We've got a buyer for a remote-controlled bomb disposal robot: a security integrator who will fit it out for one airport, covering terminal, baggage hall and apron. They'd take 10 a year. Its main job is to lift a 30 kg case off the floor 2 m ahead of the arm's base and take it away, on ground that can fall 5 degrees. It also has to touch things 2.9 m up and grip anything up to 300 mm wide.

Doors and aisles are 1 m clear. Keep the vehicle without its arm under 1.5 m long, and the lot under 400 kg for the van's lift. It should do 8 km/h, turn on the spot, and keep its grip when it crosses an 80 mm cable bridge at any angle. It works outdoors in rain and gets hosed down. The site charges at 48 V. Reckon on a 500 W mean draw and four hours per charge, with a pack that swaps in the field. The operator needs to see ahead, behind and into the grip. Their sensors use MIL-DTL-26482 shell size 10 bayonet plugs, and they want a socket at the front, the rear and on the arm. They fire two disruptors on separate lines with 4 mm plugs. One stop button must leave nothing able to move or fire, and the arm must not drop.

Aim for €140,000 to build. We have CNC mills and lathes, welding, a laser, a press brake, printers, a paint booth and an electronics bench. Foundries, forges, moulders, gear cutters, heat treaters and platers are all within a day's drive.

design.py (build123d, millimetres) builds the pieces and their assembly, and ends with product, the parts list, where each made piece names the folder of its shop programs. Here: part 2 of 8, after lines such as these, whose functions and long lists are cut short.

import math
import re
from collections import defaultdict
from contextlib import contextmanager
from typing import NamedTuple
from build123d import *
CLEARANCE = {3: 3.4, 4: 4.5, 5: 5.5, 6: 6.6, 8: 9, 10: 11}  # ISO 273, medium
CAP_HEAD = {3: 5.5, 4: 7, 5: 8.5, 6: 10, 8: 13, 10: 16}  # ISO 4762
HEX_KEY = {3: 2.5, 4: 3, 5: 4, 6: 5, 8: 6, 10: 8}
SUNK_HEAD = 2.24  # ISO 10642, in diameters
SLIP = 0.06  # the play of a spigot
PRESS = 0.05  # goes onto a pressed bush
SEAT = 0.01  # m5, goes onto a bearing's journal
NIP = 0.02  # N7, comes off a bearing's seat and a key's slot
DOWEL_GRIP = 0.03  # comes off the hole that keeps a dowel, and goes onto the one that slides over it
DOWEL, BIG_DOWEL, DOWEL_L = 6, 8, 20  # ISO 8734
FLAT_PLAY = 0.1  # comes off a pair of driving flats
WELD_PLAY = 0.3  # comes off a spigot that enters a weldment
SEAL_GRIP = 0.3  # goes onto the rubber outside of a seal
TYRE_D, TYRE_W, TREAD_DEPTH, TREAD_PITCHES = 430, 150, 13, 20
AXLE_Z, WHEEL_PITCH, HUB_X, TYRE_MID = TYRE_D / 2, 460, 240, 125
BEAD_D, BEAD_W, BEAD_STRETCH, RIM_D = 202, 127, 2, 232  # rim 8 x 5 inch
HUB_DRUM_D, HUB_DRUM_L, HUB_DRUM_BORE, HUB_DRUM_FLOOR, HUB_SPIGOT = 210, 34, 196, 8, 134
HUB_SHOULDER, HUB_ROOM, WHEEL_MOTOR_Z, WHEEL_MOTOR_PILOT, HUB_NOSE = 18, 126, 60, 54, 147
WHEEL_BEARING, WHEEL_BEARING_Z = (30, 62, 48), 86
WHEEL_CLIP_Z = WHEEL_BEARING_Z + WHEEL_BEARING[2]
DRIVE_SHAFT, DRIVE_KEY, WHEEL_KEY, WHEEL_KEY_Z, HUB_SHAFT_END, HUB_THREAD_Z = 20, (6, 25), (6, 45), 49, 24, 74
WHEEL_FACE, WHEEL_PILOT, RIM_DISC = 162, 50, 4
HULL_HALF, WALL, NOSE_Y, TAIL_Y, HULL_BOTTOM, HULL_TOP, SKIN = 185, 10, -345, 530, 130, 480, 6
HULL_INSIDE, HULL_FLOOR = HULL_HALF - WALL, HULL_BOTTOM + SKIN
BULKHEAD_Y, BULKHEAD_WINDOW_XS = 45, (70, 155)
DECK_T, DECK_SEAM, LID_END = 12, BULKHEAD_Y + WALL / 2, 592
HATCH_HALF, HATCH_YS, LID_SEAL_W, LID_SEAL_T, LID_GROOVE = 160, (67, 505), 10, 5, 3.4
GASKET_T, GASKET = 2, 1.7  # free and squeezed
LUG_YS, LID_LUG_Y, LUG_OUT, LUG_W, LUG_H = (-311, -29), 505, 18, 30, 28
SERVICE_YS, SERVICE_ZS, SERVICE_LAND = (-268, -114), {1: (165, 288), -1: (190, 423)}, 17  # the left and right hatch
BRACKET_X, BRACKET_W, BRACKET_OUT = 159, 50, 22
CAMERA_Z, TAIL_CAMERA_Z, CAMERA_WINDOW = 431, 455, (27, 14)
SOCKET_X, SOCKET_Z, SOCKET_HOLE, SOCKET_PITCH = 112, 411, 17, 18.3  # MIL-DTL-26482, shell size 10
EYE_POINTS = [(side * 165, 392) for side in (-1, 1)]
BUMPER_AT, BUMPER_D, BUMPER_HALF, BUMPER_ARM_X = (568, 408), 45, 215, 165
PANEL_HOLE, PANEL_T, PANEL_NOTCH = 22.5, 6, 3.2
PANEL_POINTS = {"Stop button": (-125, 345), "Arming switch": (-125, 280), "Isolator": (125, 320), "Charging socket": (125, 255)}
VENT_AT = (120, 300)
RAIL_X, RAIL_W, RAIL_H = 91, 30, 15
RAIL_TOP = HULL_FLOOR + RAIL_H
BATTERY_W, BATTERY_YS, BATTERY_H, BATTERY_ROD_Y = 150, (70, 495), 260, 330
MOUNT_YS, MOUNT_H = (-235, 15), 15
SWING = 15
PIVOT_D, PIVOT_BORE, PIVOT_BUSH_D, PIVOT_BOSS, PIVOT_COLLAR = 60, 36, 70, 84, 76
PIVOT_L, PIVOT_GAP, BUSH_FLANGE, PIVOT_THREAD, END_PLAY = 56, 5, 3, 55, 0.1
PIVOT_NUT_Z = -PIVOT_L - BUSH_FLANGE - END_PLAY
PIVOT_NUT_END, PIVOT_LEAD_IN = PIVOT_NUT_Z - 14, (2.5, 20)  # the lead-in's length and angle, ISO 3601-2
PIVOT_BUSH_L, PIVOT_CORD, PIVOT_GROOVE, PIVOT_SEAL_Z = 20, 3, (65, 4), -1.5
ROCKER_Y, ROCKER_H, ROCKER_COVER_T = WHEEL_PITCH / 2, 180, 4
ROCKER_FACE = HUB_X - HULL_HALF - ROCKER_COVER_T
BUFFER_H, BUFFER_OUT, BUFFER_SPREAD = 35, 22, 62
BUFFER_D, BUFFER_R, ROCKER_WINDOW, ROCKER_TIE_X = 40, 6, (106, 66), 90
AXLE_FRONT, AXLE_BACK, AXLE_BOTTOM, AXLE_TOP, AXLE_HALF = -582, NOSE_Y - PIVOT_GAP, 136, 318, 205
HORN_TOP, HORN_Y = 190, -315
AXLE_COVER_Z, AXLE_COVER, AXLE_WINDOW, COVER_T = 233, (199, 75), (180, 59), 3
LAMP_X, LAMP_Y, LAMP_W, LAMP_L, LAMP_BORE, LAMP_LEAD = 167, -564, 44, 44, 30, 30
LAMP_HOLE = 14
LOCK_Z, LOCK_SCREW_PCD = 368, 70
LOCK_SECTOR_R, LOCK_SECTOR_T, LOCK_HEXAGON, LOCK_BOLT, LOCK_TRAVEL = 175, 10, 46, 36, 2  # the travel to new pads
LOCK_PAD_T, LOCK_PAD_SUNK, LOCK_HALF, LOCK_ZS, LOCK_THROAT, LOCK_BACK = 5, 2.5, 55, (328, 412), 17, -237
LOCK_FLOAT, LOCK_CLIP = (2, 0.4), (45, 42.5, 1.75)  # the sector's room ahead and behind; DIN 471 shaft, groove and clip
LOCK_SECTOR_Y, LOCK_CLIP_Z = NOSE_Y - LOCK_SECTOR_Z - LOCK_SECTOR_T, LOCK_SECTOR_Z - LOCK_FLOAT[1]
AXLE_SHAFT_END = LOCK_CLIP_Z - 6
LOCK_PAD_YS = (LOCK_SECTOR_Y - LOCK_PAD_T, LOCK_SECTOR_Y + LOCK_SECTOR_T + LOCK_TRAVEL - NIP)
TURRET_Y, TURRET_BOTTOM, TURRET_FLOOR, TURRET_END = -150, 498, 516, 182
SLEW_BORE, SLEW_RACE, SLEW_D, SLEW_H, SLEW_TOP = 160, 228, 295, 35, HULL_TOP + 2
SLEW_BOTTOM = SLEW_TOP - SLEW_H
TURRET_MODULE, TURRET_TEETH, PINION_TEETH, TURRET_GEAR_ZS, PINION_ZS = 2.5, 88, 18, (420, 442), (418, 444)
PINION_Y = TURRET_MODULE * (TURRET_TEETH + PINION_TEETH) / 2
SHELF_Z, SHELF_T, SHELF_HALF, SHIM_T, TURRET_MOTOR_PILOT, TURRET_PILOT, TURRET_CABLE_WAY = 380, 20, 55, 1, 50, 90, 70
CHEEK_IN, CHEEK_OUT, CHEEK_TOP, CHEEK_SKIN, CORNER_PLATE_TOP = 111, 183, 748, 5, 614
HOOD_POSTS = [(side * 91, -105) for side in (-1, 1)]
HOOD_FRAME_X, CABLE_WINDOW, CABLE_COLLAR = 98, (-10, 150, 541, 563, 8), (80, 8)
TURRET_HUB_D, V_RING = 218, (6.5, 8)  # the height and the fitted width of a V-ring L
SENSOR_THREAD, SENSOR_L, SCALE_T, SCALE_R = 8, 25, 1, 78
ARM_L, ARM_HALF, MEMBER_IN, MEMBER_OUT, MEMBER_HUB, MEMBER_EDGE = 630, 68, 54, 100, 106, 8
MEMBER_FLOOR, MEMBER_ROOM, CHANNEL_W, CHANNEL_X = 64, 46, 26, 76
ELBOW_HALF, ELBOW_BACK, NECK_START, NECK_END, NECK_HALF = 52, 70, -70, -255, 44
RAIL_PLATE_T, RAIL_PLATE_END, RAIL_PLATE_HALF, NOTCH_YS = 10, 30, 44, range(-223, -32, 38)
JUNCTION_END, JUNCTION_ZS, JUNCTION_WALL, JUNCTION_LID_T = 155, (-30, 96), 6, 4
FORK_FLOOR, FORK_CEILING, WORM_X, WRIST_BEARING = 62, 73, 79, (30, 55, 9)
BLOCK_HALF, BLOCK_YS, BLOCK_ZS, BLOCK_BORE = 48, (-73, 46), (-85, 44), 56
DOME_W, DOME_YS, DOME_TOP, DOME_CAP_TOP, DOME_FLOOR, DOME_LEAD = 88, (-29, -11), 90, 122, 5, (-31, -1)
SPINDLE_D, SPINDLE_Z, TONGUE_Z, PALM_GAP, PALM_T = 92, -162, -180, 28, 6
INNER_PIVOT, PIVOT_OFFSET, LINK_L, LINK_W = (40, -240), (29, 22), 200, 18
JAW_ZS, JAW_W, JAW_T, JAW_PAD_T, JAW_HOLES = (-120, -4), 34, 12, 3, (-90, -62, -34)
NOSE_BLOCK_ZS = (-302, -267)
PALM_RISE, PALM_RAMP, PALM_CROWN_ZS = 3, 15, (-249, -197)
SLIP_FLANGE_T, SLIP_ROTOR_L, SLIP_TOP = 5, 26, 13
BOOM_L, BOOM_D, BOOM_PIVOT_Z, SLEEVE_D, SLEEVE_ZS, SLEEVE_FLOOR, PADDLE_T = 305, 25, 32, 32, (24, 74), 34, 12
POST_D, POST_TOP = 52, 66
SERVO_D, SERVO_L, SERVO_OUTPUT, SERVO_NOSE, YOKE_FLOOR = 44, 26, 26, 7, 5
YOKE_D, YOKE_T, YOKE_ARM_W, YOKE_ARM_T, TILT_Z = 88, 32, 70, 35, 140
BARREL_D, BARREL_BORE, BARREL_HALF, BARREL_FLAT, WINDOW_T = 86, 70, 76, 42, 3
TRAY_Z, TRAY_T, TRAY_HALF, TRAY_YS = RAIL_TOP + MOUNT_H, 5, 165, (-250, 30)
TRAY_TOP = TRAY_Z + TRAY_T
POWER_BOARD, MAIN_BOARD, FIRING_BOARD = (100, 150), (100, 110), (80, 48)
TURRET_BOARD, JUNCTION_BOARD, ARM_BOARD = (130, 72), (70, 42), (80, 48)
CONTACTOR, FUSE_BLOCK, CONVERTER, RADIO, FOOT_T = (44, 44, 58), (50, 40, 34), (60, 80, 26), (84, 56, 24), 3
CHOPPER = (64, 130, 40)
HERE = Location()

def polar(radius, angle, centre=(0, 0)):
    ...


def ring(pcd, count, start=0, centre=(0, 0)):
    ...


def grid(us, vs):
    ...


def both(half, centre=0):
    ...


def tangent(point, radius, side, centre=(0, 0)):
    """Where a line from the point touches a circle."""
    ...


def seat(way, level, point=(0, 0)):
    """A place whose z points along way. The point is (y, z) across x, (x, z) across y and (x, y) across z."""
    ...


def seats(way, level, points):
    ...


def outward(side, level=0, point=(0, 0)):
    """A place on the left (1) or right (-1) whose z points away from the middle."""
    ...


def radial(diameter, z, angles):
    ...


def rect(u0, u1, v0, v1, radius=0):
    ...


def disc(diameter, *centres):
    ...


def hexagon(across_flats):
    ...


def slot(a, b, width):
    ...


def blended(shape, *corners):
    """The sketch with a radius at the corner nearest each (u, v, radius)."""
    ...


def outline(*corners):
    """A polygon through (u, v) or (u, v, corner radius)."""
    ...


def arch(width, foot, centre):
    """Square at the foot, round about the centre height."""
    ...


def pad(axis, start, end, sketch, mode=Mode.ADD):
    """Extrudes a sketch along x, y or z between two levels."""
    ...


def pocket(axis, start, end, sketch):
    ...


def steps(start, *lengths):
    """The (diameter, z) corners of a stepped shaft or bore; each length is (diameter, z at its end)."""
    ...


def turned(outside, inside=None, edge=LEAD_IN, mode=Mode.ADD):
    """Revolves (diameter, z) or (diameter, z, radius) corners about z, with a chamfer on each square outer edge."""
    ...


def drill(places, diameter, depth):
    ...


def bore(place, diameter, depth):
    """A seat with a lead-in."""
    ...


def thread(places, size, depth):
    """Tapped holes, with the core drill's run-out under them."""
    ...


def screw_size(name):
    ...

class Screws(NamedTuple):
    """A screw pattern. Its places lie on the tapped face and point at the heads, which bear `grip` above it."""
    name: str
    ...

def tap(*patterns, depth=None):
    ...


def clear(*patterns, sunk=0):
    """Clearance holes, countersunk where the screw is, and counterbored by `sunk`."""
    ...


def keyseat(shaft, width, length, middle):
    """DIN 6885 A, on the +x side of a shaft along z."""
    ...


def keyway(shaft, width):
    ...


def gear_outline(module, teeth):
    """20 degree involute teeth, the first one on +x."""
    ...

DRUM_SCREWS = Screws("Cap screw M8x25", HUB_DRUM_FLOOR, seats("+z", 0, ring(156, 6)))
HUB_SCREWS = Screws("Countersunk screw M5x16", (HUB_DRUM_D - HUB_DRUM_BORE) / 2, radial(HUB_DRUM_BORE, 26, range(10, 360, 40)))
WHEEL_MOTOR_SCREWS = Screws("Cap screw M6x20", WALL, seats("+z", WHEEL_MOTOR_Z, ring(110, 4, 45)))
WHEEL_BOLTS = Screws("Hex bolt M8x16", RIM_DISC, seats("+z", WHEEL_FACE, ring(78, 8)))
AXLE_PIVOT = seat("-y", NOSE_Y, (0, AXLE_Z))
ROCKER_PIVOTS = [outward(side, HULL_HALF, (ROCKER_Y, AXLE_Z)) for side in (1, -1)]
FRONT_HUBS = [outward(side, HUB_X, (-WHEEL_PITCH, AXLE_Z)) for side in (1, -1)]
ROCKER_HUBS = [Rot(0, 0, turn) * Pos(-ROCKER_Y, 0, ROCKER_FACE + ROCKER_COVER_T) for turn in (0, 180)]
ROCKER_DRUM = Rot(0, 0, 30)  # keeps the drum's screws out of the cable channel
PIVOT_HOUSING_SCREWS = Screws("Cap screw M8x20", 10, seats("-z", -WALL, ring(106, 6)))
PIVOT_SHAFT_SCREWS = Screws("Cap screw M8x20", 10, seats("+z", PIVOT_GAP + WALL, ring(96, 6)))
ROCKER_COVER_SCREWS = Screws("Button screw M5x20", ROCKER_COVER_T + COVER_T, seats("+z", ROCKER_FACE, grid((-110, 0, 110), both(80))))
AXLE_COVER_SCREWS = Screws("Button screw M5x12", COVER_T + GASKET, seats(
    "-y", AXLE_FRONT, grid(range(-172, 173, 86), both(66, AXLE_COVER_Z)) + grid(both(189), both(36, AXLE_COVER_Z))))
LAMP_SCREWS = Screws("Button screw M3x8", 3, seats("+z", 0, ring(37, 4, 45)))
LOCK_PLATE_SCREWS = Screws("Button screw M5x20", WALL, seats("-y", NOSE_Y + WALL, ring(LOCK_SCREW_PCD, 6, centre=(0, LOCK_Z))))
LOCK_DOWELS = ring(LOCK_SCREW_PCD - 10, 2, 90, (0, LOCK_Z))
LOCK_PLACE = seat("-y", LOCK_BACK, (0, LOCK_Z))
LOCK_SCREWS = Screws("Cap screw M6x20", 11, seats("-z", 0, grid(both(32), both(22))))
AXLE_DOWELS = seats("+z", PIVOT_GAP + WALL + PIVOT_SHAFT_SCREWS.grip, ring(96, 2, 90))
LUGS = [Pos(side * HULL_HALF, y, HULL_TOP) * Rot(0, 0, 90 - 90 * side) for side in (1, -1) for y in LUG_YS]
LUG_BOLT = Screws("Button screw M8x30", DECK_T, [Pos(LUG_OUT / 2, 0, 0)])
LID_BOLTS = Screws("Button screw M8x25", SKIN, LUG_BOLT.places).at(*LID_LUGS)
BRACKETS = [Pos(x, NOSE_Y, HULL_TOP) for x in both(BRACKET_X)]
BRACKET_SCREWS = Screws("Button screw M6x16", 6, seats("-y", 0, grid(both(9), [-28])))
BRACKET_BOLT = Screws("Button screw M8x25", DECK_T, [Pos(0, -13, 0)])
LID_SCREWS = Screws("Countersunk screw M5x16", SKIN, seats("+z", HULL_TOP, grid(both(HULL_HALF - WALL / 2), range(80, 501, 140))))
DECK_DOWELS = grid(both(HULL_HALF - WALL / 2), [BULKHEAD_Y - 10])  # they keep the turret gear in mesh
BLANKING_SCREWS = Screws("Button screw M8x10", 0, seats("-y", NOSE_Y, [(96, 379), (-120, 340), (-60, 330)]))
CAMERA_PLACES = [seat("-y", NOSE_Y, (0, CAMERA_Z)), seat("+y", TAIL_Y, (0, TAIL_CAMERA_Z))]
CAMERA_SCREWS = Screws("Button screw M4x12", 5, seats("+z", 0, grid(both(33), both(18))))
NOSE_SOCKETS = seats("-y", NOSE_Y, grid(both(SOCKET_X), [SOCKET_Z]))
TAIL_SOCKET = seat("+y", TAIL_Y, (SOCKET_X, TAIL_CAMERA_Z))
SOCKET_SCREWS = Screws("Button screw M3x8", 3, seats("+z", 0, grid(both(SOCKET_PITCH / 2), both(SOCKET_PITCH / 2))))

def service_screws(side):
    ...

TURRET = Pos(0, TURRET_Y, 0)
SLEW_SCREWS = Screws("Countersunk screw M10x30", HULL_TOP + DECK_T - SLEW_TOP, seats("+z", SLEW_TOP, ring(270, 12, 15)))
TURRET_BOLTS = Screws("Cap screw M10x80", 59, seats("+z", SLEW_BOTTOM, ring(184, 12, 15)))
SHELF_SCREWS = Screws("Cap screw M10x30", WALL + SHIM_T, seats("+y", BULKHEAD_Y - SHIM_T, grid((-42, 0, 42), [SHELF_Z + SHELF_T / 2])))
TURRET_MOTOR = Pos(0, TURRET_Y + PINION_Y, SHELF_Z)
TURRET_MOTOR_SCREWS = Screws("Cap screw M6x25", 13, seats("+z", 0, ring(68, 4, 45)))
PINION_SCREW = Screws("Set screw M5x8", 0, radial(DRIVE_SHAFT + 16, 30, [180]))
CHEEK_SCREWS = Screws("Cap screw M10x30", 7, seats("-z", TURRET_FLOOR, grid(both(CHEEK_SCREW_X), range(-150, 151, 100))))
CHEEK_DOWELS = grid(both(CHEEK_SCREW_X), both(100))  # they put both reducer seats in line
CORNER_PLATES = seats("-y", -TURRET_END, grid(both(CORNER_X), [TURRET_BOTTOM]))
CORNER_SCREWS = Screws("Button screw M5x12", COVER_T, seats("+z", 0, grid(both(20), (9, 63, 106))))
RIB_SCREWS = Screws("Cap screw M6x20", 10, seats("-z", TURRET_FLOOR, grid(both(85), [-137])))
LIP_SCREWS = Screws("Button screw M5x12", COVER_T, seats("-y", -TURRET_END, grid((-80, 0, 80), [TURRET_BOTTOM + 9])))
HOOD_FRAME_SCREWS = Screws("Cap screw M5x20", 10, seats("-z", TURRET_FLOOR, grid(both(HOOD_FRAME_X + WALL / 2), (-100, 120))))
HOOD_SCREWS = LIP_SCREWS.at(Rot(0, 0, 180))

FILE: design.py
BLOCK_COVER_SCREWS = Screws("Button screw M3x8", COVER_T, seats("-y", BLOCK_YS[0], grid(both(38), (17, -51)) + grid([0], (28, -61))))
BLOCK_SIDE_SCREWS = Screws("Button screw M3x6", 0, seats("+x", BLOCK_HALF, [polar(58, angle) for angle in range(188, 279, 30)]))
ROLL_HOUSING_SCREWS = Screws("Cap screw M5x45", 37, seats("-z", BLOCK_ZS[0], grid(both(36.5), both(36.5))))
ROLL_FLANGE_SCREWS = Screws("Cap screw M4x20", 12, seats("-z", BLOCK_ZS[0], grid(both(37), [-65])))
GREASE_PLUG = Screws("Button screw M4x8", 0, seats("-z", BLOCK_ZS[0] - ROLL_FLANGE_SCREWS.grip, [(0, -65)]))
SPINDLE_SCREWS = Screws("Button screw M4x8", 0, seats("-z", SPINDLE_Z, [polar(41, side * angle) for side in (1, -1) for angle in (52, 90, 128)]))
ROLL_GEAR_SCREWS = Screws("Cap screw M4x20", 12, seats("+z", BLOCK_ZS[0] + 2, ring(52, 6)))
JAW_MOTOR_SCREWS = Screws("Cap screw M3x12", 6, seats("+z", 0, [polar(18, angle) for angle in (75, 105, 255, 285)]))
DOME_SCREWS = Screws("Cap screw M4x12", DOME_FLOOR, seats("+z", BLOCK_ZS[1], grid(both(30), [-38]) + [(33, -8)]))
DOME_CAP_SCREWS = Screws("Set screw M4x4", 0, [outward(side, DOME_W / 2 - 0.1, (sum(DOME_YS) / 2, DOME_TOP - 5)) for side in (1, -1)])
SLIP_RING = Pos(0, 0, BLOCK_ZS[1] - SLIP_FLANGE_T)
SLIP_RING_SCREWS = Screws("Cap screw M3x10", DOME_FLOOR, seats("+z", SLIP_FLANGE_T, ring(32, 3)))
PALM_SCREWS = Screws("Button screw M6x16", PALM_T, seats("-y", -PALM_GAP / 2, grid(both(18), [(SPINDLE_Z + TONGUE_Z) / 2])))
NOSE_BLOCK_SCREWS = Screws("Button screw M5x12", PALM_T, seats("-y", -PALM_GAP / 2, grid(both(17), [-274]) + grid(both(18), [-288])))
TONGUE_DOWELS, NOSE_BLOCK_DOWELS = grid(both(30), [(SPINDLE_Z + TONGUE_Z) / 2]), grid(both(13), [NOSE_BLOCK_ZS[0] + 6])
TONGUE_SCREWS = Screws("Button screw M5x8", 0, radial(SPINDLE_D, (SPINDLE_Z + TONGUE_Z) / 2, (0, 180)))
NOSE_END_SCREWS = Screws("Button screw M4x8", 0, seats("-z", NOSE_BLOCK_ZS[0], grid(both(13), [0])))
JAW_SCREWS = Screws("Button screw M4x8", 0, seats("+x", JAW_PAD_T + JAW_T - INNER_PIVOT[0], grid((-100, -62), both(11.5))))
GRIPPER_CAMERA = seat("+y", PALM_GAP / 2 + PALM_T + PALM_RISE, (0, -222))
GRIPPER_CAMERA_SCREWS = Screws("Button screw M4x8", 3, seats("+z", 0, grid(both(27), [-10])))
OUTER_PIVOT = (INNER_PIVOT[0] + PIVOT_OFFSET[0], INNER_PIVOT[1] + PIVOT_OFFSET[1])


# ---- Camera
BOOM_FOOT = Pos(0, NECK_END + PADDLE_T, ARM_HALF + RAIL_PLATE_T)
BOOM_FOOT_SCREWS = Screws("Cap screw M5x16", 8, seats("+z", 0, grid(both(23), (-4, 28))))
CLAMP_SCREW = Screws("Cap screw M8x25", PADDLE_T, [seat("-y", 0)])
SLEEVE_HOLE = seat("-x", -SLEEVE_D / 2, (0, 62))
SERVO_SCREWS = Screws("Countersunk screw M3x12", YOKE_FLOOR, seats("+z", 0, ring(37, 3, 90)))
SERVO_BOLTS = Screws("Cap screw M3x20", 15, seats("-z", SERVO_NOSE, ring(18, 3, 90)))
PAN_SERVO = seat("-z", YOKE_FLOOR)
YOKE = Pos(0, 0, POST_TOP + SERVO_NOSE - YOKE_FLOOR)
TILT_SERVO = seat("+x", -YOKE_D / 2 - YOKE_FLOOR, (0, TILT_Z))
BARREL = seat("-y", 0, (0, TILT_Z))  # z looks forward, y is up
YOKE_SCREWS = Screws("Cap screw M5x16", YOKE_FLOOR, seats("-x", -YOKE_D / 2, grid(both(21), [YOKE_T / 2])))
YOKE_LID_SCREWS = Screws("Countersunk screw M3x8", COVER_T, seats("+z", YOKE_T, [(36, 0), (-22, -30), (-22, 30)]))
YOKE_COVER_SCREWS = Screws("Countersunk screw M3x8", COVER_T, seats("-x", -YOKE_D / 2 - YOKE_ARM_T, grid(both(27), (50, TILT_Z - 30))))
SPOT_SCREWS = Screws("Cap screw M4x12", 6, seats("+y", BARREL_FLAT - 1, grid([0], (26, 62))))
BARREL_CAP_SCREWS = Screws("Countersunk screw M3x12", 5, seats("-z", -BARREL_HALF, ring(77, 4, 45)))


# ---- Electrics
def board_holes(size):
    """In the corners, and at the middle of a long edge."""
    return grid(both(size[0] / 2 - 4.5), [*both(size[1] / 2 - 4.5), *[0] * (size[1] > 120)])


def foot_screws(size):
    return Screws("Button screw M4x8", FOOT_T, seats("+z", 0, grid(both(size[0] / 2 + 6), both(size[1] / 2 - 7))))


def board_posts(size, place):
    return [place * Pos(*point) for point in board_holes(size)]


POWER_BOARD_AT, MAIN_BOARD_AT = Pos(105, -70, TRAY_TOP), Pos(-105, -55, TRAY_TOP)
TRAY_BOARDS = {"Power board": (POWER_BOARD, POWER_BOARD_AT), "Main board": (MAIN_BOARD, MAIN_BOARD_AT)}
ARM_FIRING_AT, WRIST_FIRING_AT = seat("+x", MEMBER_FLOOR, (-20, 238)) * Rot(0, 0, -90), seat("+x", FORK_FLOOR, (110, 0))
TURRET_BOARD_AT = Pos(0, 136, TURRET_FLOOR)
JUNCTION_BOARD_AT, FORK_BOARD_AT = seat("-y", JUNCTION_END, (0, 66)), seat("-x", -FORK_FLOOR, (108, 45))
TRAY_UNITS = {"Contactor": (CONTACTOR, Pos(122, -200, TRAY_TOP)), "Fuse block": (FUSE_BLOCK, Pos(0, -95, TRAY_TOP)),
              "Converter": (CONVERTER, Pos(-112, -175, TRAY_TOP))}
RADIO_AT = Pos(0, -85, TURRET_FLOOR)
CHOPPER_AT = seat("+y", NOSE_Y + WALL, (124, 228))  # the nose plate takes its heat
MOUNT_POINTS = grid(both(RAIL_X), MOUNT_YS)
TRAY_SCREWS = Screws("Button screw M6x12", TRAY_T, seats("+z", TRAY_Z, MOUNT_POINTS))
PANEL = {piece: seat("+y", TAIL_Y, point) for piece, point in PANEL_POINTS.items()}


# ======== Standard parts

def make_screw(name):
    size, length = screw_size(name)
    tip = [(size - 1, -length), (size, 0.5 - length)]
    with BuildPart() as part:
        if name.startswith("Cap"):
            turned(tip + [(size, 0), (CAP_HEAD[size], 0), (CAP_HEAD[size], size)], edge=0)
            pocket("z", size / 2, size, hexagon(HEX_KEY[size]))
        elif name.startswith("Button"):
            turned(tip + [(size, 0), (1.9 * size, 0), (1.9 * size, 0.1 * size), (1.5 * size, 0.36 * size), (0.8 * size, 0.55 * size)],
                   edge=0)
            pocket("z", 0.15 * size, size, hexagon(0.6 * size))
        elif name.startswith("Countersunk"):
            turned(tip + [(size, (1 - SUNK_HEAD) * size / 2), (SUNK_HEAD * size, 0)], edge=0)
            pocket("z", -0.4 * size, 0, hexagon(0.6 * size))
        elif name.startswith("Hex"):
            turned(tip + [(size, 0)], edge=0)
            pad("z", 0, 0.66 * size, hexagon(CAP_HEAD[size]))
        else:
            turned(tip + [(size, 0)], edge=0)
            pocket("z", -size / 2, 0, hexagon(size / 2))
    return part.part


def make_ring(inside, outside, width, edge=0):
    with BuildPart() as part:
        turned(steps(0, (outside, width)), steps(0, (inside, width)), edge)
    return part.part


def make_seal(inside, outside, width):
    return make_ring(inside, outside + SEAL_GRIP, width)  # without its lips


def make_o_ring(inside, cord):
    with BuildPart() as part:
        Torus((inside + cord) / 2, cord / 2)
    return part.part


def make_inner_ring(inside, outside, width):
    return make_ring(inside, inside + 0.32 * (outside - inside), width)


def make_outer_ring(inside, outside, width):
    """With the rolling elements and seals, which stand back from the faces."""
    race, lip = inside + 0.32 * (outside - inside) + SLIP, outside - 0.3 * (outside - inside)
    with BuildPart() as part:
        turned(steps(0, (outside, width)), steps(0, (lip, 0.3), (race, width - 0.3), (lip, width)), edge=0)
    return part.part


def make_key(width, length):
    with BuildPart() as part:
        pad("x", 0, width, slot((0, (width - length) / 2), (0, (length - width) / 2), width))
    return part.part


def make_pin(diameter, length):
    with BuildPart() as part:
        turned(steps(0, (diameter, length)), edge=0.3)
    return part.part


def make_lock_nut(size, outside, width):
    """DIN 981."""
    with BuildPart() as part:
        turned(steps(0, (outside, width)), steps(0, (size, width)), edge=0)
        with PolarLocations(outside / 2, 4):
            Box(4, 4, 3 * width, mode=Mode.SUBTRACT)
    return part.part


def make_hexagon_nut(size, across_flats, height):
    with BuildPart() as part:
        pad("z", 0, height, hexagon(across_flats) - disc(size))
    return part.part


def make_spacer(size, height, across_flats, stud):
    with BuildPart() as part:
        pad("z", 0, height, hexagon(across_flats))
        pad("z", -stud, 0, disc(size))
        drill([Pos(0, 0, height)], size, min(height - 1, 12))
    return part.part


# ======== Hull

def service_opening(side, margin=0):
    (front, back), (low, high) = SERVICE_YS, SERVICE_ZS[side]
    return rect(front - margin, back + margin, low - margin, high + margin, 8)


def hull_wall(side):
    """Its hatch opens on the electronics tray: fuses, plugs, boards and contactor are reached with the turret in place."""
    pivot = ROCKER_PIVOTS[side < 0]
    with BuildPart() as part:
        pad("x", side * HULL_INSIDE, side * HULL_HALF, rect(NOSE_Y + WALL, TAIL_Y - WALL, HULL_BOTTOM, HULL_TOP) - service_opening(side))
        drill([pivot], PIVOT_BOSS, WALL)
        drill([seat("+z", HULL_TOP, DECK_DOWELS[side > 0])], DOWEL - DOWEL_GRIP, 14)
        tap(PIVOT_HOUSING_SCREWS.at(pivot), LID_SCREWS)
        tap(service_screws(side), depth=WALL)
    return part.part


def make_hull_side():
    return hull_wall(1)


def make_right_hull_side():
    return hull_wall(-1)


def service_gasket(side):
    with BuildPart() as part:
        pad("x", side * HULL_HALF, side * (HULL_HALF + GASKET_T), service_opening(side, SERVICE_LAND) - service_opening(side))
        clear(service_screws(side))
    return part.part


def make_left_service_gasket():
    return service_gasket(1)


def make_right_service_gasket():
    return service_gasket(-1)


def service_cover(side):
    with BuildPart() as part:
        pad("x", side * (HULL_HALF + GASKET), side * (HULL_HALF + GASKET + COVER_T), service_opening(side, SERVICE_LAND))
        clear(service_screws(side))
    return part.part


def make_left_service_cover():
    return service_cover(1)


def make_right_service_cover():
    return service_cover(-1)


def make_hull_floor():
    with BuildPart() as part:
        pad("z", 0, SKIN, rect(*both(HULL_INSIDE), NOSE_Y + WALL, TAIL_Y - WALL))
    return part.part


def end_wall(camera):
    return rect(*both(HULL_HALF), HULL_BOTTOM, HULL_TOP) - rect(*both(CAMERA_WINDOW[0]), *both(CAMERA_WINDOW[1], camera.position.Z), 5)


def make_nose_plate():
    with BuildPart() as part:
        pad("y", NOSE_Y, NOSE_Y + WALL, end_wall(CAMERA_PLACES[0]))
        drill([AXLE_PIVOT], PIVOT_BOSS, WALL)
        drill(seats("+y", NOSE_Y + WALL, LOCK_DOWELS), DOWEL - DOWEL_GRIP, 7)
        drill(NOSE_SOCKETS, SOCKET_HOLE, WALL)
        thread(seats("-y", NOSE_Y, EYE_POINTS), 8, WALL)
        tap(PIVOT_HOUSING_SCREWS.at(AXLE_PIVOT), BRACKET_SCREWS.at(*BRACKETS), BLANKING_SCREWS,
            CAMERA_SCREWS.at(CAMERA_PLACES[0]), SOCKET_SCREWS.at(*NOSE_SOCKETS), depth=WALL)
        tap(foot_screws(CHOPPER).at(CHOPPER_AT), depth=6)
        clear(LOCK_PLATE_SCREWS)
    return part.part


def make_tail_plate():
    with BuildPart() as part:
        pad("y", TAIL_Y - WALL, TAIL_Y, end_wall(CAMERA_PLACES[1]))
        drill([TAIL_SOCKET], SOCKET_HOLE, WALL)
        for x, z in PANEL_POINTS.values():  # IEC 60947-5-1, D22
            pocket("y", TAIL_Y - WALL, TAIL_Y, disc(PANEL_HOLE, (x, z)) + rect(*both(PANEL_NOTCH / 2, x), z - 13, z))
            pocket("y", TAIL_Y - WALL, TAIL_Y - PANEL_T, disc(40, (x, z)))
        tap(CAMERA_SCREWS.at(CAMERA_PLACES[1]), SOCKET_SCREWS.at(TAIL_SOCKET), depth=WALL)
    return part.part


def make_bulkhead():
    with BuildPart() as part:
        pad("y", BULKHEAD_Y, BULKHEAD_Y + WALL, rect(*both(HULL_INSIDE), RAIL_TOP, HULL_TOP))
        for side in (1, -1):  # windows for the cables
            pocket("y", BULKHEAD_Y, BULKHEAD_Y + WALL, rect(*(side * x for x in BULKHEAD_WINDOW_XS), 195, 400, 20))
        clear(SHELF_SCREWS)
    return part.part


def make_floor_rail():
    with BuildPart() as part:
        pad("y", NOSE_Y + 4 * WALL, TAIL_Y - 3 * WALL, rect(*both(RAIL_W / 2), 0, RAIL_H))
        thread(seats("+z", RAIL_H, grid([0], MOUNT_YS)), 6, RAIL_H)
        thread(seats("+z", RAIL_H, [(0, BATTERY_ROD_Y)]), 8, RAIL_H)
    return part.part


def make_deck_lug():
    with BuildPart() as part:
        pad("z", -LUG_H, 0, outline((0, -LUG_W / 2), (LUG_OUT, -LUG_W / 2, 5), (LUG_OUT, LUG_W / 2, 5), (0, LUG_W / 2)))
        tap(LUG_BOLT, depth=LUG_H)
    return part.part


def lug_ear(edge, y):
    """The corners of a plate's edge where it reaches out over a lug."""
    tip = HULL_HALF + LUG_OUT
    return [(edge, y - LUG_W, 10), (tip, y - LUG_W / 2, 5), (tip, y + LUG_W / 2, 5), (edge, y + LUG_W, 10)]


def make_nose_bracket():
    height, shelf, rib = 45, 14, 6
    with BuildPart() as part:
        pad("x", *both(BRACKET_W / 2), outline((0, 0), (-BRACKET_OUT, 0), (-BRACKET_OUT, -shelf), (-8, -height), (0, -height)))
        pocket("y", -BRACKET_OUT, -BRACKET_SCREWS.grip, rect(*both(BRACKET_W / 2 - rib), -2 * height, -shelf, 5))
        clear(BRACKET_SCREWS)
        tap(BRACKET_BOLT)
    return part.part


def make_stop_arm():
    size = 40
    with BuildPart() as part:
        pad("x", 0, size, blended(arch(size, 0, size / 2), *[(y, 0, 8) for y in both(size / 2)]))
        pad("x", 0, 4, disc(size + 12, (0, size / 2)))
        thread([seat("-z", 0, (BUFFER_OUT, 0))], 8, size)
    return part.part


def make_bumper_arm():
    back = TAIL_Y - BUMPER_AT[0]
    with BuildPart() as part:
        pad("x", *both(WALL / 2), outline((back, -60), (34, -28, 20), (34, 28, 20), (back, 60)))
        pocket("x", *both(WALL / 2), disc(BUMPER_D + 0.4))
    return part.part


def make_bumper_tube():
    with BuildPart() as part:
        pad("z", *both(BUMPER_HALF), disc(BUMPER_D) - disc(BUMPER_D - 8))
    return part.part


def make_tube_plug():
    stem = BUMPER_D - 9
    ribs = [size for z in (-11, -7, -3) for size in ((stem, z - 1.5), (stem + 2, z))]
    with BuildPart() as part:
        turned(steps(-14, *ribs, (stem, 0)) + [(BUMPER_D, 0), (BUMPER_D, 6, 5), (20, 6)], edge=0)
    return part.part


def hatch(margin):
    return rect(*both(HATCH_HALF + margin), HATCH_YS[0] - margin, HATCH_YS[1] + margin, 5 + margin)


def make_hatch_frame():
    with BuildPart() as part:
        pad("z", -SKIN, 0, rect(*both(HULL_INSIDE), BULKHEAD_Y + WALL, TAIL_Y - WALL) - hatch(0))
    return part.part

def make_battery_lid():
    """It seats on the walls; its seal lies inboard of the screws."""
    edge = HULL_HALF + 3
    left = [(edge, DECK_SEAM + 0.5), *lug_ear(edge, LID_LUG_Y), (edge, LID_END, 10)]
    with BuildPart() as part:
        pad("z", 0, SKIN, outline(*left, *[(-x, *rest) for x, *rest in left[::-1]]))
        pocket("z", 0, LID_GROOVE, hatch(LID_SEAL_W + 2) - hatch(0))
        drill([seat("+z", SKIN, VENT_AT)], 12, SKIN)
        clear(*[screws.within(Pos(0, 0, HULL_TOP)) for screws in (LID_SCREWS, LID_BOLTS)])
    return part.part


def make_lid_gasket():
    """Soft closed-cell EPDM."""
    with BuildPart() as part:
        pad("z", 0, LID_SEAL_T, hatch(LID_SEAL_W + 1) - hatch(1))
    return part.part


def make_breather():
    with BuildPart() as part:
        turned(steps(-8, (12, 0)) + [(50, 0), (50, 12, 6), (20, 14)], edge=0)
    return part.part


def make_eye_bolt():
    with BuildPart() as part:
        turned(steps(-13, (8, 0)) + [(20, 0), (20, 3), (14, 7)], edge=0)
        with Locations(Pos(0, 0, 19) * Rot(0, -90, 0)):
            Torus(14, 4)
    return part.part


def make_bump_stop():
    with BuildPart() as part:
        turned([(BUFFER_D, -BUFFER_H, BUFFER_R), (BUFFER_D, 0)] + steps(0, (8, 66)), edge=0)
    return part.part


def make_driving_camera():
    face = CAMERA_SCREWS.grip
    with BuildPart() as part:
        pad("z", 0, face, outline((-38, -24, 5), (38, -24, 5), (47, 0, 20), (38, 24, 5), (-38, 24, 5), (-47, 0, 20)))
        pad("z", -30, 0, rect(*both(CAMERA_WINDOW[0] - 1), *both(CAMERA_WINDOW[1] - 1), 5))
        pad("z", face, face + 3, disc(28) - disc(22))
        pad("z", face, face + 1.5, disc(5, *grid(both(15), both(12))))
        pocket("z", face - 2, face, disc(17, (0, 0), *grid(both(28), [0])))
        clear(CAMERA_SCREWS)
    return part.part


def make_accessory_socket():
    with BuildPart() as part:
        pad("z", 0, SOCKET_SCREWS.grip, rect(*both(12), *both(12), 2))
        pad("z", *both(12), disc(15))
        pocket("z", 10, 12, disc(12))
        clear(SOCKET_SCREWS)
    return part.part


# ======== Suspension

def make_pivot_housing():
    with BuildPart() as part:
        turned(steps(-PIVOT_L, (PIVOT_BOSS, -WALL - PIVOT_HOUSING_SCREWS.grip), (124, -WALL), (PIVOT_BOSS - WELD_PLAY, 0)),
               steps(-PIVOT_L, (PIVOT_BUSH_D, 0)))
        clear(PIVOT_HOUSING_SCREWS)
    return part.part


def make_pivot_bush():
    """With a rod-seal groove to ISO 3601-2; the two O-rings of a pivot shut its grease in."""
    with BuildPart() as part:
        turned(steps(-PIVOT_BUSH_L, (PIVOT_BUSH_D + PRESS, 0), (78, BUSH_FLANGE)), steps(-PIVOT_BUSH_L, (PIVOT_D, BUSH_FLANGE)))
        pocket("z", *both(PIVOT_GROOVE[1] / 2, PIVOT_SEAL_Z), disc(PIVOT_GROOVE[0]))
    return part.part


def hollow_pivot(end, *tail):
    """The cone at the journal's end leads it through the O-rings."""
    flange, journal, (cone, angle) = PIVOT_GAP + WALL, PIVOT_D - 0.09, PIVOT_LEAD_IN
    top = flange + PIVOT_SHAFT_SCREWS.grip
    turned(steps(end, *tail, (PIVOT_THREAD, PIVOT_NUT_Z - 4), (PIVOT_THREAD - 3, PIVOT_NUT_Z))
           + [(journal - 2 * cone * math.tan(math.radians(angle)), PIVOT_NUT_Z)]
           + steps(PIVOT_NUT_Z + cone, (journal, BUSH_FLANGE + END_PLAY), (PIVOT_COLLAR - WELD_PLAY, flange), (114, top)),
           steps(end, (PIVOT_BORE, top)))
    clear(PIVOT_SHAFT_SCREWS)


def make_pivot_shaft():
    with BuildPart() as part:
        hollow_pivot(PIVOT_NUT_END)
    return part.part


def make_axle_shaft():
    """The front pivot. The lock sector floats on a hexagon behind its nut, and two dowels take the locked axle's torque at the flange."""
    shaft, groove, clip = LOCK_CLIP
    with BuildPart() as part:
        hollow_pivot(AXLE_SHAFT_END, (shaft, LOCK_CLIP_Z), (PIVOT_THREAD - 3, PIVOT_NUT_END))
        pocket("z", LOCK_CLIP_Z - clip - 0.1, LOCK_CLIP_Z, disc(PIVOT_D) - disc(groove))
        pocket("z", LOCK_CLIP_Z, PIVOT_NUT_END, disc(2 * PIVOT_D) - hexagon(LOCK_HEXAGON - FLAT_PLAY))
        drill(AXLE_DOWELS, BIG_DOWEL - DOWEL_GRIP, PIVOT_SHAFT_SCREWS.grip)
    return part.part


def rocker_outline():
    return slot((-ROCKER_Y, 0), (ROCKER_Y, 0), ROCKER_H)


def make_rocker():
    floor = PIVOT_GAP + WALL
    with BuildPart() as part:
        pad("z", PIVOT_GAP, ROCKER_FACE, rocker_outline())
        pocket("z", floor, ROCKER_FACE, rect(*both(ROCKER_Y),
                                             *both(24)) + disc(HUB_SPIGOT, *grid(both(ROCKER_Y), [0])) + rect(*both(135), *both(70), 20))
        bore(Pos(0, 0, floor), PIVOT_COLLAR, WALL)
        tap(DRUM_SCREWS.at(*[hub * ROCKER_DRUM for hub in ROCKER_HUBS]), PIVOT_SHAFT_SCREWS, ROCKER_COVER_SCREWS)
    return part.part


def make_rocker_cover():
    with BuildPart() as part:
        pad("z", ROCKER_FACE, ROCKER_FACE + ROCKER_COVER_T, rocker_outline() - rect(*both(ROCKER_WINDOW[0]), *both(ROCKER_WINDOW[1]), 12))
        drill(ROCKER_HUBS, HUB_SPIGOT + 1, ROCKER_COVER_T)
        drill(DRUM_SCREWS.at(*[hub * ROCKER_DRUM for hub in ROCKER_HUBS]).places, CLEARANCE[8], ROCKER_COVER_T)
        clear(ROCKER_COVER_SCREWS)
    return part.part


def make_rocker_lid():
    """Over the window through which the motor leads are laid and tied; it comes off between the hub drums"""
    face = ROCKER_FACE + ROCKER_COVER_T
    with BuildPart() as part:
        pad("z", face, face + COVER_T, rect(*both(ROCKER_Y - HUB_DRUM_D / 2 - 3), *both(ROCKER_H / 2), 6))
        clear(ROCKER_COVER_SCREWS)
    return part.part


def axle_end(side):
    """The horn at its back meets the bump stop."""
    hub = FRONT_HUBS[side < 0]
    horn = rect(AXLE_BACK, HORN_Y + 20, HORN_TOP - 25, HORN_TOP)
    with BuildPart() as part:
        pad("x", side * AXLE_HALF, side * HUB_X, blended(rect(AXLE_FRONT, AXLE_BACK, AXLE_BOTTOM, AXLE_TOP, 5) + horn,
                                                         (AXLE_BACK, HORN_TOP, 11), (AXLE_BACK, HORN_TOP - 25, 11)))
        pocket("x", side * AXLE_HALF, side * (AXLE_HALF + 14), rect(-WHEEL_PITCH, AXLE_BACK - WALL, *both(30, AXLE_Z), 12))
        bore(hub, HUB_SPIGOT, HUB_X - AXLE_HALF)
        tap(DRUM_SCREWS.at(hub), depth=21)
    return part.part


def make_left_axle_end():
    return axle_end(1)


def make_right_axle_end():
    return axle_end(-1)


def axle_skin():
    return rect(*both(AXLE_HALF), AXLE_FRONT + WALL, AXLE_BACK - WALL)


def make_grommet():
    with BuildPart() as part:
        turned(steps(-1.5, (LAMP_HOLE + 4, 0), (LAMP_HOLE + 0.8, SKIN)), steps(-1.5, (LAMP_HOLE - 3, SKIN)), edge=0)
    return part.part


def make_axle_top():
    with BuildPart() as part:
        pad("z", AXLE_TOP - SKIN, AXLE_TOP, axle_skin() - disc(LAMP_HOLE, *grid(both(LAMP_X), [LAMP_Y + LAMP_LEAD])))
    return part.part


def make_axle_bottom():
    with BuildPart() as part:
        pad("z", AXLE_BOTTOM, AXLE_BOTTOM + SKIN, axle_skin())
    return part.part


def make_axle_back():
    with BuildPart() as part:
        pad("y", AXLE_BACK - WALL, AXLE_BACK, rect(*both(AXLE_HALF), AXLE_BOTTOM, AXLE_TOP) - disc(PIVOT_COLLAR, (0, AXLE_Z)))
        drill([AXLE_PIVOT * place for place in AXLE_DOWELS], BIG_DOWEL - DOWEL_GRIP, DOWEL_L)
        tap(PIVOT_SHAFT_SCREWS.at(AXLE_PIVOT))
    return part.part


def axle_panel(half):
    return rect(*both(half[0]), *both(half[1], AXLE_COVER_Z), 8)


def make_axle_frame():
    with BuildPart() as part:
        pad("y", AXLE_FRONT, AXLE_FRONT + WALL, rect(*both(AXLE_HALF), AXLE_BOTTOM, AXLE_TOP) - axle_panel(AXLE_WINDOW))
        tap(AXLE_COVER_SCREWS)
    return part.part


def make_axle_gasket():
    with BuildPart() as part:
        pad("y", AXLE_FRONT - GASKET_T, AXLE_FRONT, axle_panel(AXLE_COVER) - axle_panel(AXLE_WINDOW))
        clear(AXLE_COVER_SCREWS)
    return part.part


def make_axle_cover():
    with BuildPart() as part:
        pad("y", AXLE_FRONT - GASKET - COVER_T, AXLE_FRONT - GASKET, axle_panel(AXLE_COVER))
        clear(AXLE_COVER_SCREWS)
    return part.part


def make_lamp_housing():
    with BuildPart() as part:
        pad("z", -LAMP_L, 0, arch(LAMP_W, -LAMP_W / 2, 0))
        drill([HERE], LAMP_BORE, LAMP_L - 4)
        drill([seat("-y", -LAMP_W / 2, (0, -LAMP_LEAD))], 13, LAMP_W / 2)
        tap(LAMP_SCREWS)
    return part.part


def make_head_lamp():
    face = LAMP_SCREWS.grip
    with BuildPart() as part:
        pad("z", 0, face, arch(LAMP_W - 1, 0.5 - LAMP_W / 2, 0))
        turned(steps(-14, (LAMP_BORE - 0.4, face + 2)), edge=0)
        pocket("z", face, face + 2, disc(7, (0, 0), *ring(17, 6)))
        clear(LAMP_SCREWS)
    return part.part


def make_lock_sector():
    """Two pads grip it at any angle of the axle, and hold 730 N m at a friction of 0.3.

    It slides on its greased hexagon, so the moving pad presses it on the fixed one, whatever the end play and the wear.
    """
    hub, half = 90, SWING + 8
    tips = [polar(LOCK_SECTOR_R, 90 + side * half) for side in (1, -1)]
    fan = outline(tangent(tips[0], hub / 2, 1), tips[0], *[polar(2 * LOCK_SECTOR_R, 90 + side * half) for side in (1, -1)],
                  tips[1], tangent(tips[1], hub / 2, -1))
    socket = outline(*[(*corner, 3) for corner in ring(LOCK_HEXAGON / math.cos(math.radians(30)), 6)])
    with BuildPart() as part:
        pad("z", 0, LOCK_SECTOR_T, (fan & disc(2 * LOCK_SECTOR_R)) + disc(hub) - socket)
    return part.part


def shaft_circlip(groove, thickness, width):
    with BuildPart() as part:
        pad("z", 0, thickness, disc(groove + 2 * width) - disc(groove) - rect(0, groove, *both(3)))
    return part.part


def make_sector_circlip():
    return shaft_circlip(*LOCK_CLIP[1:], 4.5)


def make_lock_plate():
    """The caliper of the axle lock."""
    front, jaw = NOSE_Y + WALL, LOCK_PAD_YS[0] + LOCK_PAD_SUNK
    with BuildPart() as part:
        pad("y", front, LOCK_BACK, rect(*both(LOCK_HALF), *LOCK_ZS))
        pocket("z", LOCK_ZS[0], AXLE_Z + LOCK_SECTOR_R + 3, rect(*both(LOCK_HALF), jaw, jaw + LOCK_THROAT))
        bore(seat("+y", LOCK_BACK, (0, LOCK_Z)), LOCK_BOLT, LOCK_BACK - LOCK_PAD_YS[0])
        drill(seats("-y", front, LOCK_DOWELS), DOWEL + DOWEL_GRIP, 16)
        tap(LOCK_PLATE_SCREWS, LOCK_SCREWS.at(LOCK_PLACE))
    return part.part


def make_lock_pad():
    """Of a friction grade."""
    with BuildPart() as part:
        turned(steps(0, (LOCK_BOLT - 0.2, LOCK_PAD_T)))
    return part.part


def make_lock_actuator():
    with BuildPart() as part:
        pad("z", -LOCK_SCREWS.grip, 0, rect(*both(40), *both(30), 6))
        turned(steps(-58, (56, -1)))
        pad("x", 0, 115, disc(32, (0, -38)))
        pocket("z", -30, 0, disc(LOCK_BOLT))
        clear(LOCK_SCREWS)
    return part.part


def make_lock_bolt():
    with BuildPart() as part:
        turned(steps(-30, (LOCK_BOLT - 0.1, LOCK_BACK - LOCK_PAD_YS[1] - LOCK_PAD_T)))
    return part.part


# ======== Wheel drive

def make_hub_drum():
    with BuildPart() as part:
        turned(steps(-8, (HUB_SPIGOT - WELD_PLAY, 0), (HUB_DRUM_D, HUB_DRUM_L)),
               steps(-8, (HUB_ROOM - 2, HUB_DRUM_FLOOR), (HUB_DRUM_BORE - 8, HUB_SHOULDER), (HUB_DRUM_BORE, HUB_DRUM_L)))
        clear(DRUM_SCREWS, HUB_SCREWS)
    return part.part


def make_hub_housing():
    seat_d = WHEEL_BEARING[1] - NIP
    with BuildPart() as part:
        turned(steps(HUB_SHOULDER, (HUB_DRUM_BORE - SLIP, HUB_DRUM_L), (140, WHEEL_MOTOR_Z + WALL), (80, HUB_NOSE)),
               steps(HUB_SHOULDER, (HUB_ROOM, WHEEL_MOTOR_Z), (WHEEL_MOTOR_PILOT, WHEEL_BEARING_Z), (seat_d, HUB_NOSE)))
        pocket("z", WHEEL_CLIP_Z, WHEEL_CLIP_Z + 2.15, disc(WHEEL_BEARING[1] + 3))  # DIN 472
        clear(WHEEL_MOTOR_SCREWS)
        tap(HUB_SCREWS)
    return part.part


def make_hub_shaft():
    with BuildPart() as part:
        turned(steps(HUB_SHAFT_END, (DRIVE_SHAFT, HUB_THREAD_Z), (25, WHEEL_BEARING_Z - 1), (22.6, WHEEL_BEARING_Z + 2),
                     (WHEEL_BEARING[0] + SEAT, WHEEL_CLIP_Z),
                     (40, WHEEL_FACE - 12), (98, WHEEL_FACE), (WHEEL_PILOT - 0.1, WHEEL_FACE + 10)))
        keyseat(DRIVE_SHAFT, *WHEEL_KEY, WHEEL_KEY_Z)
        tap(WHEEL_BOLTS)
    return part.part


def make_hub_circlip():
    groove = WHEEL_BEARING[1] + 3
    with BuildPart() as part:
        pad("z", 0, 2, disc(groove) - disc(groove - 8) - rect(0, groove, *both(8)))
    return part.part


def make_wheel_gearmotor():
    with BuildPart() as part:
        turned(steps(-37, (90, -14), (120, 40), (HUB_ROOM - 1, WHEEL_MOTOR_Z), (WHEEL_MOTOR_PILOT - SLIP, WHEEL_MOTOR_Z + 4)))
        pocket("z", HUB_SHAFT_END - 4, WHEEL_MOTOR_Z + 4, disc(34.1))
        pocket("z", HUB_SHAFT_END - 10, HUB_SHAFT_END - 4, disc(60.1))
        tap(WHEEL_MOTOR_SCREWS)
    return part.part


def make_wheel_gearmotor_output():
    with BuildPart() as part:
        turned(steps(HUB_SHAFT_END - 10, (60, HUB_SHAFT_END - 4), (34, HUB_THREAD_Z - 2)))  # with its planet carrier
        pocket("z", HUB_SHAFT_END - 1, HUB_THREAD_Z, disc(DRIVE_SHAFT + 0.04) + keyway(DRIVE_SHAFT, WHEEL_KEY[0]))
    return part.part


def make_rim():
    inner, outer = both(BEAD_W / 2, TYRE_MID)
    well, sheet = 176, 3
    with BuildPart() as part:
        turned([(RIM_D, inner - sheet), (RIM_D, inner), (BEAD_D, inner), (BEAD_D, inner + 22), (well, inner + 36),
                (well, outer - 36), (BEAD_D, outer - 22), (BEAD_D, outer), (RIM_D, outer), (RIM_D, outer + 2 * sheet, 2)],
               [(BEAD_D - 6, inner - sheet, 4), (BEAD_D - 6, inner + 20), (well - 6, inner + 34), (well - 6, outer - 42), (112, WHEEL_FACE),
                (WHEEL_PILOT, WHEEL_FACE), (WHEEL_PILOT, WHEEL_FACE + RIM_DISC), (114, WHEEL_FACE + RIM_DISC), (well - 6, outer - 35),
                (BEAD_D - 6, outer - 20), (BEAD_D - 6, outer + sheet, 4), (RIM_D - 12, outer + sheet), (RIM_D - 8, outer + 2 * sheet)],
               edge=0)
        pad("z", outer - 33, outer - 8, disc(8, (well / 2 + 0.5, 0)))  # valve
        clear(WHEEL_BOLTS)
    return part.part


def make_tyre():
    crown, half, bead = TYRE_D - 2 * TREAD_DEPTH, TYRE_W / 2, BEAD_W / 2
    toe = BEAD_D - BEAD_STRETCH
    bar = outline((-14, -5), (2, -5), (10, 14), (26, 30), (22, 40), (6, 37), (-7, 19))
    block = outline((-24, 45), (-2, 42), (6, 55), (6, half + 1), (-24, half + 1))
    with BuildPart() as lugs:
        pad("x", crown / 2 - 10, TYRE_D / 2 + 1, bar)
        pad("x", crown / 2 - 34, TYRE_D / 2 + 1, block)
        pocket("x", crown / 2 + 2, TYRE_D / 2 + 1, rect(-14, -5, 50, 58))
        pad("y", *both(half), outline((0, -half), (TYRE_D / 2 + 1, -half), (TYRE_D / 2 + 1, 20), (TYRE_D / 2 - 8, half - 14), (196, half),
                                      (0, half)), Mode.INTERSECT)
        pad("z", *both(TYRE_W), disc(TYRE_D).rotate(Axis.Z, 180), Mode.INTERSECT)
    with BuildPart() as part:
        turned([(toe, -bead), (RIM_D + 2, -bead), (RIM_D + 6, -bead - 6), (300, -half + 1, 80), (crown - 14, -half + 8, 22),
                (crown + 2, 0, 300),
                (crown - 14, half - 8, 22), (300, half - 1, 80), (RIM_D + 6, bead + 6), (RIM_D + 2, bead), (toe, bead)], edge=0)
        rows = lugs.part, lugs.part.mirror(Plane.XY)
        add([rows[k % 2].rotate(Axis.Z, 180 * k / TREAD_PITCHES) for k in range(2 * TREAD_PITCHES)])
        turned([(toe, -half), (toe, -bead + 12), (310, -half + 11), (crown - 30, -half + 16, 15), (crown - 30, half - 16, 15),
                (310, half - 11), (toe, bead - 12), (toe, half)], edge=0, mode=Mode.SUBTRACT)
    return part.part


# ======== Turret

def make_turret_deck():
    """It roofs the slewing bearing's race, and the lip of the V-ring runs on its top."""
    front, edge, tip = NOSE_Y - 3, HULL_HALF + 3, NOSE_Y - BRACKET_OUT
    left = [(BRACKET_X - BRACKET_W / 2 - 12, front, 10), (BRACKET_X - BRACKET_W / 2, tip, 5), (edge, tip, 5)]
    for y in LUG_YS:
        left += lug_ear(edge, y)
    left.append((edge, DECK_SEAM))
    with BuildPart() as part:
        pad("z", HULL_TOP, HULL_TOP + DECK_T, outline(*left, *[(-x, *rest) for x, *rest in left[::-1]]))
        bore(TURRET * seat("-z", HULL_TOP), SLEW_D + 0.1, SLEW_TOP - HULL_TOP)
        drill([TURRET * seat("-z", HULL_TOP)], SLEW_RACE + 4, SLEW_TOP + 2 - HULL_TOP)
        drill([TURRET * seat("-z", HULL_TOP)], TURRET_HUB_D + 3, DECK_T)
        drill(seats("-z", HULL_TOP, DECK_DOWELS), DOWEL + DOWEL_GRIP, 9)
        clear(SLEW_SCREWS.at(TURRET), LUG_BOLT.at(*LUGS), BRACKET_BOLT.at(*BRACKETS))
    return part.part


def make_slewing_bearing_outer_ring():
    with BuildPart() as part:
        turned(steps(0, (SLEW_D, SLEW_H)), steps(0, (SLEW_RACE + SLIP, SLEW_H)))
        tap(SLEW_SCREWS.within(Pos(0, 0, SLEW_BOTTOM)))
    return part.part


def make_slewing_bearing_inner_ring():
    with BuildPart() as part:
        turned(steps(0, (SLEW_RACE, SLEW_H)), steps(0, (SLEW_BORE, SLEW_H)))
        clear(TURRET_BOLTS.within(Pos(0, 0, SLEW_BOTTOM)))
    return part.part


def make_turret_hub():
    """Its collar stands above the turret's floor, so that nothing runs down the cable way."""
    height, floor = TURRET_BOTTOM - SLEW_TOP, TURRET_FLOOR - SLEW_TOP
    top = floor + CABLE_COLLAR[1]
    with BuildPart() as part:
        turned(steps(-5, (SLEW_BORE - SLIP, 0), (TURRET_HUB_D, height), (TURRET_PILOT - SLIP, floor), (CABLE_COLLAR[0], top)),
               steps(-5, (TURRET_CABLE_WAY, top)))
        clear(TURRET_BOLTS.within(Pos(0, 0, SLEW_TOP)))
    return part.part


def make_turret_seal():
    """As fitted: stretched on the hub, with its lip bent on the deck."""
    (height, width), inside = V_RING, TURRET_HUB_D - SEAL_GRIP
    tip = TURRET_HUB_D + 2 * height
    with BuildPart() as part:
        turned([(tip, 0), (tip, 0.8), (inside + 5, 2.8), (tip, 3.2), (tip, width)], [(tip - 2, 0), (inside, 2.4), (inside, width)], edge=0)
    return part.part


def make_turret_gear():
    bottom, top = (z - SLEW_BOTTOM for z in TURRET_GEAR_ZS)
    with BuildPart() as part:
        pad("z", bottom, top, gear_outline(TURRET_MODULE, TURRET_TEETH))
        turned([(205, top), (205, 0), (SLEW_BORE - SLIP, 0), (SLEW_BORE - SLIP, 3.5), (SLEW_BORE - 1, 4)], edge=0)
        bore(seat("-z", bottom), 140, 4 - bottom)
        tap(TURRET_BOLTS.within(Pos(0, 0, SLEW_BOTTOM)), depth=-bottom)
    return part.part


def make_turret_pinion():
    bottom, top = (z - SHELF_Z for z in PINION_ZS)
    with BuildPart() as part:
        pad("z", bottom, top, gear_outline(TURRET_MODULE, PINION_TEETH))
        pad("z", SHELF_T + 2, bottom, disc(DRIVE_SHAFT + 16))
        bore(seat("-z", SHELF_T + 2), DRIVE_SHAFT, top)
        pocket("z", 0, top, keyway(DRIVE_SHAFT, DRIVE_KEY[0]))
        tap(PINION_SCREW)
    return part.part


def make_motor_shelf():
    back = BULKHEAD_Y - SHIM_T - TURRET_Y - PINION_Y
    with BuildPart() as part:
        pad("z", 0, SHELF_T, outline((-SHELF_HALF, back), (-SHELF_HALF, -68, 25), (SHELF_HALF, -68, 25), (SHELF_HALF, back)))
        drill([Pos(0, 0, SHELF_T)], TURRET_MOTOR_PILOT, SHELF_T)
        drill([Pos(0, SCALE_R - PINION_Y, SHELF_T)], SENSOR_THREAD, SHELF_T)
        clear(TURRET_MOTOR_SCREWS, sunk=7)
        tap(SHELF_SCREWS.within(TURRET_MOTOR))
    return part.part


def make_shelf_shim():
    """Its thickness is chosen by the measure from the deck's dowels to the bulkhead, and sets the pinion's backlash."""
    with BuildPart() as part:
        pad("y", BULKHEAD_Y - SHIM_T, BULKHEAD_Y, rect(*both(SHELF_HALF), SHELF_Z, SHELF_Z + SHELF_T, 2))
        clear(SHELF_SCREWS)
    return part.part


def make_turret_gearmotor():
    with BuildPart() as part:
        turned(steps(-180, (66, -85), (82, 0), (TURRET_MOTOR_PILOT - SLIP, 5)))
        pocket("z", -25, 5, disc(26.1))
        tap(TURRET_MOTOR_SCREWS)
    return part.part


def make_turret_gearmotor_shaft():
    with BuildPart() as part:
        turned(steps(-25, (26, SHELF_T + 2), (DRIVE_SHAFT, 62)))
        keyseat(DRIVE_SHAFT, *DRIVE_KEY, 46)
    return part.part


def make_encoder_head():
    with BuildPart() as part:
        turned(steps(-SENSOR_L, (SENSOR_THREAD, 0)))
    return part.part


def make_turret_floor():
    with BuildPart() as part:
        pad("z", TURRET_BOTTOM, TURRET_FLOOR, rect(*both(CHEEK_OUT - CHEEK_SKIN - 0.3), *both(TURRET_END)) - disc(TURRET_PILOT))
        drill(seats("+z", TURRET_FLOOR, CHEEK_DOWELS), BIG_DOWEL - DOWEL_GRIP, TURRET_FLOOR - TURRET_BOTTOM)
        pocket("z", TURRET_BOTTOM, HULL_TOP + DECK_T + V_RING[1], disc(TURRET_HUB_D + 22) - disc(TURRET_HUB_D - 2))  # backs the V-ring
        clear(TURRET_BOLTS, CHEEK_SCREWS, RIB_SCREWS, HOOD_FRAME_SCREWS, sunk=12)
        tap(CORNER_SCREWS.at(*CORNER_PLATES), LIP_SCREWS, HOOD_SCREWS, foot_screws(RADIO).at(RADIO_AT))
        thread(board_posts(TURRET_BOARD, TURRET_BOARD_AT), 3, 6)
        thread(seats("+z", TURRET_FLOOR, HOOD_POSTS), 5, 10)
    return part.part
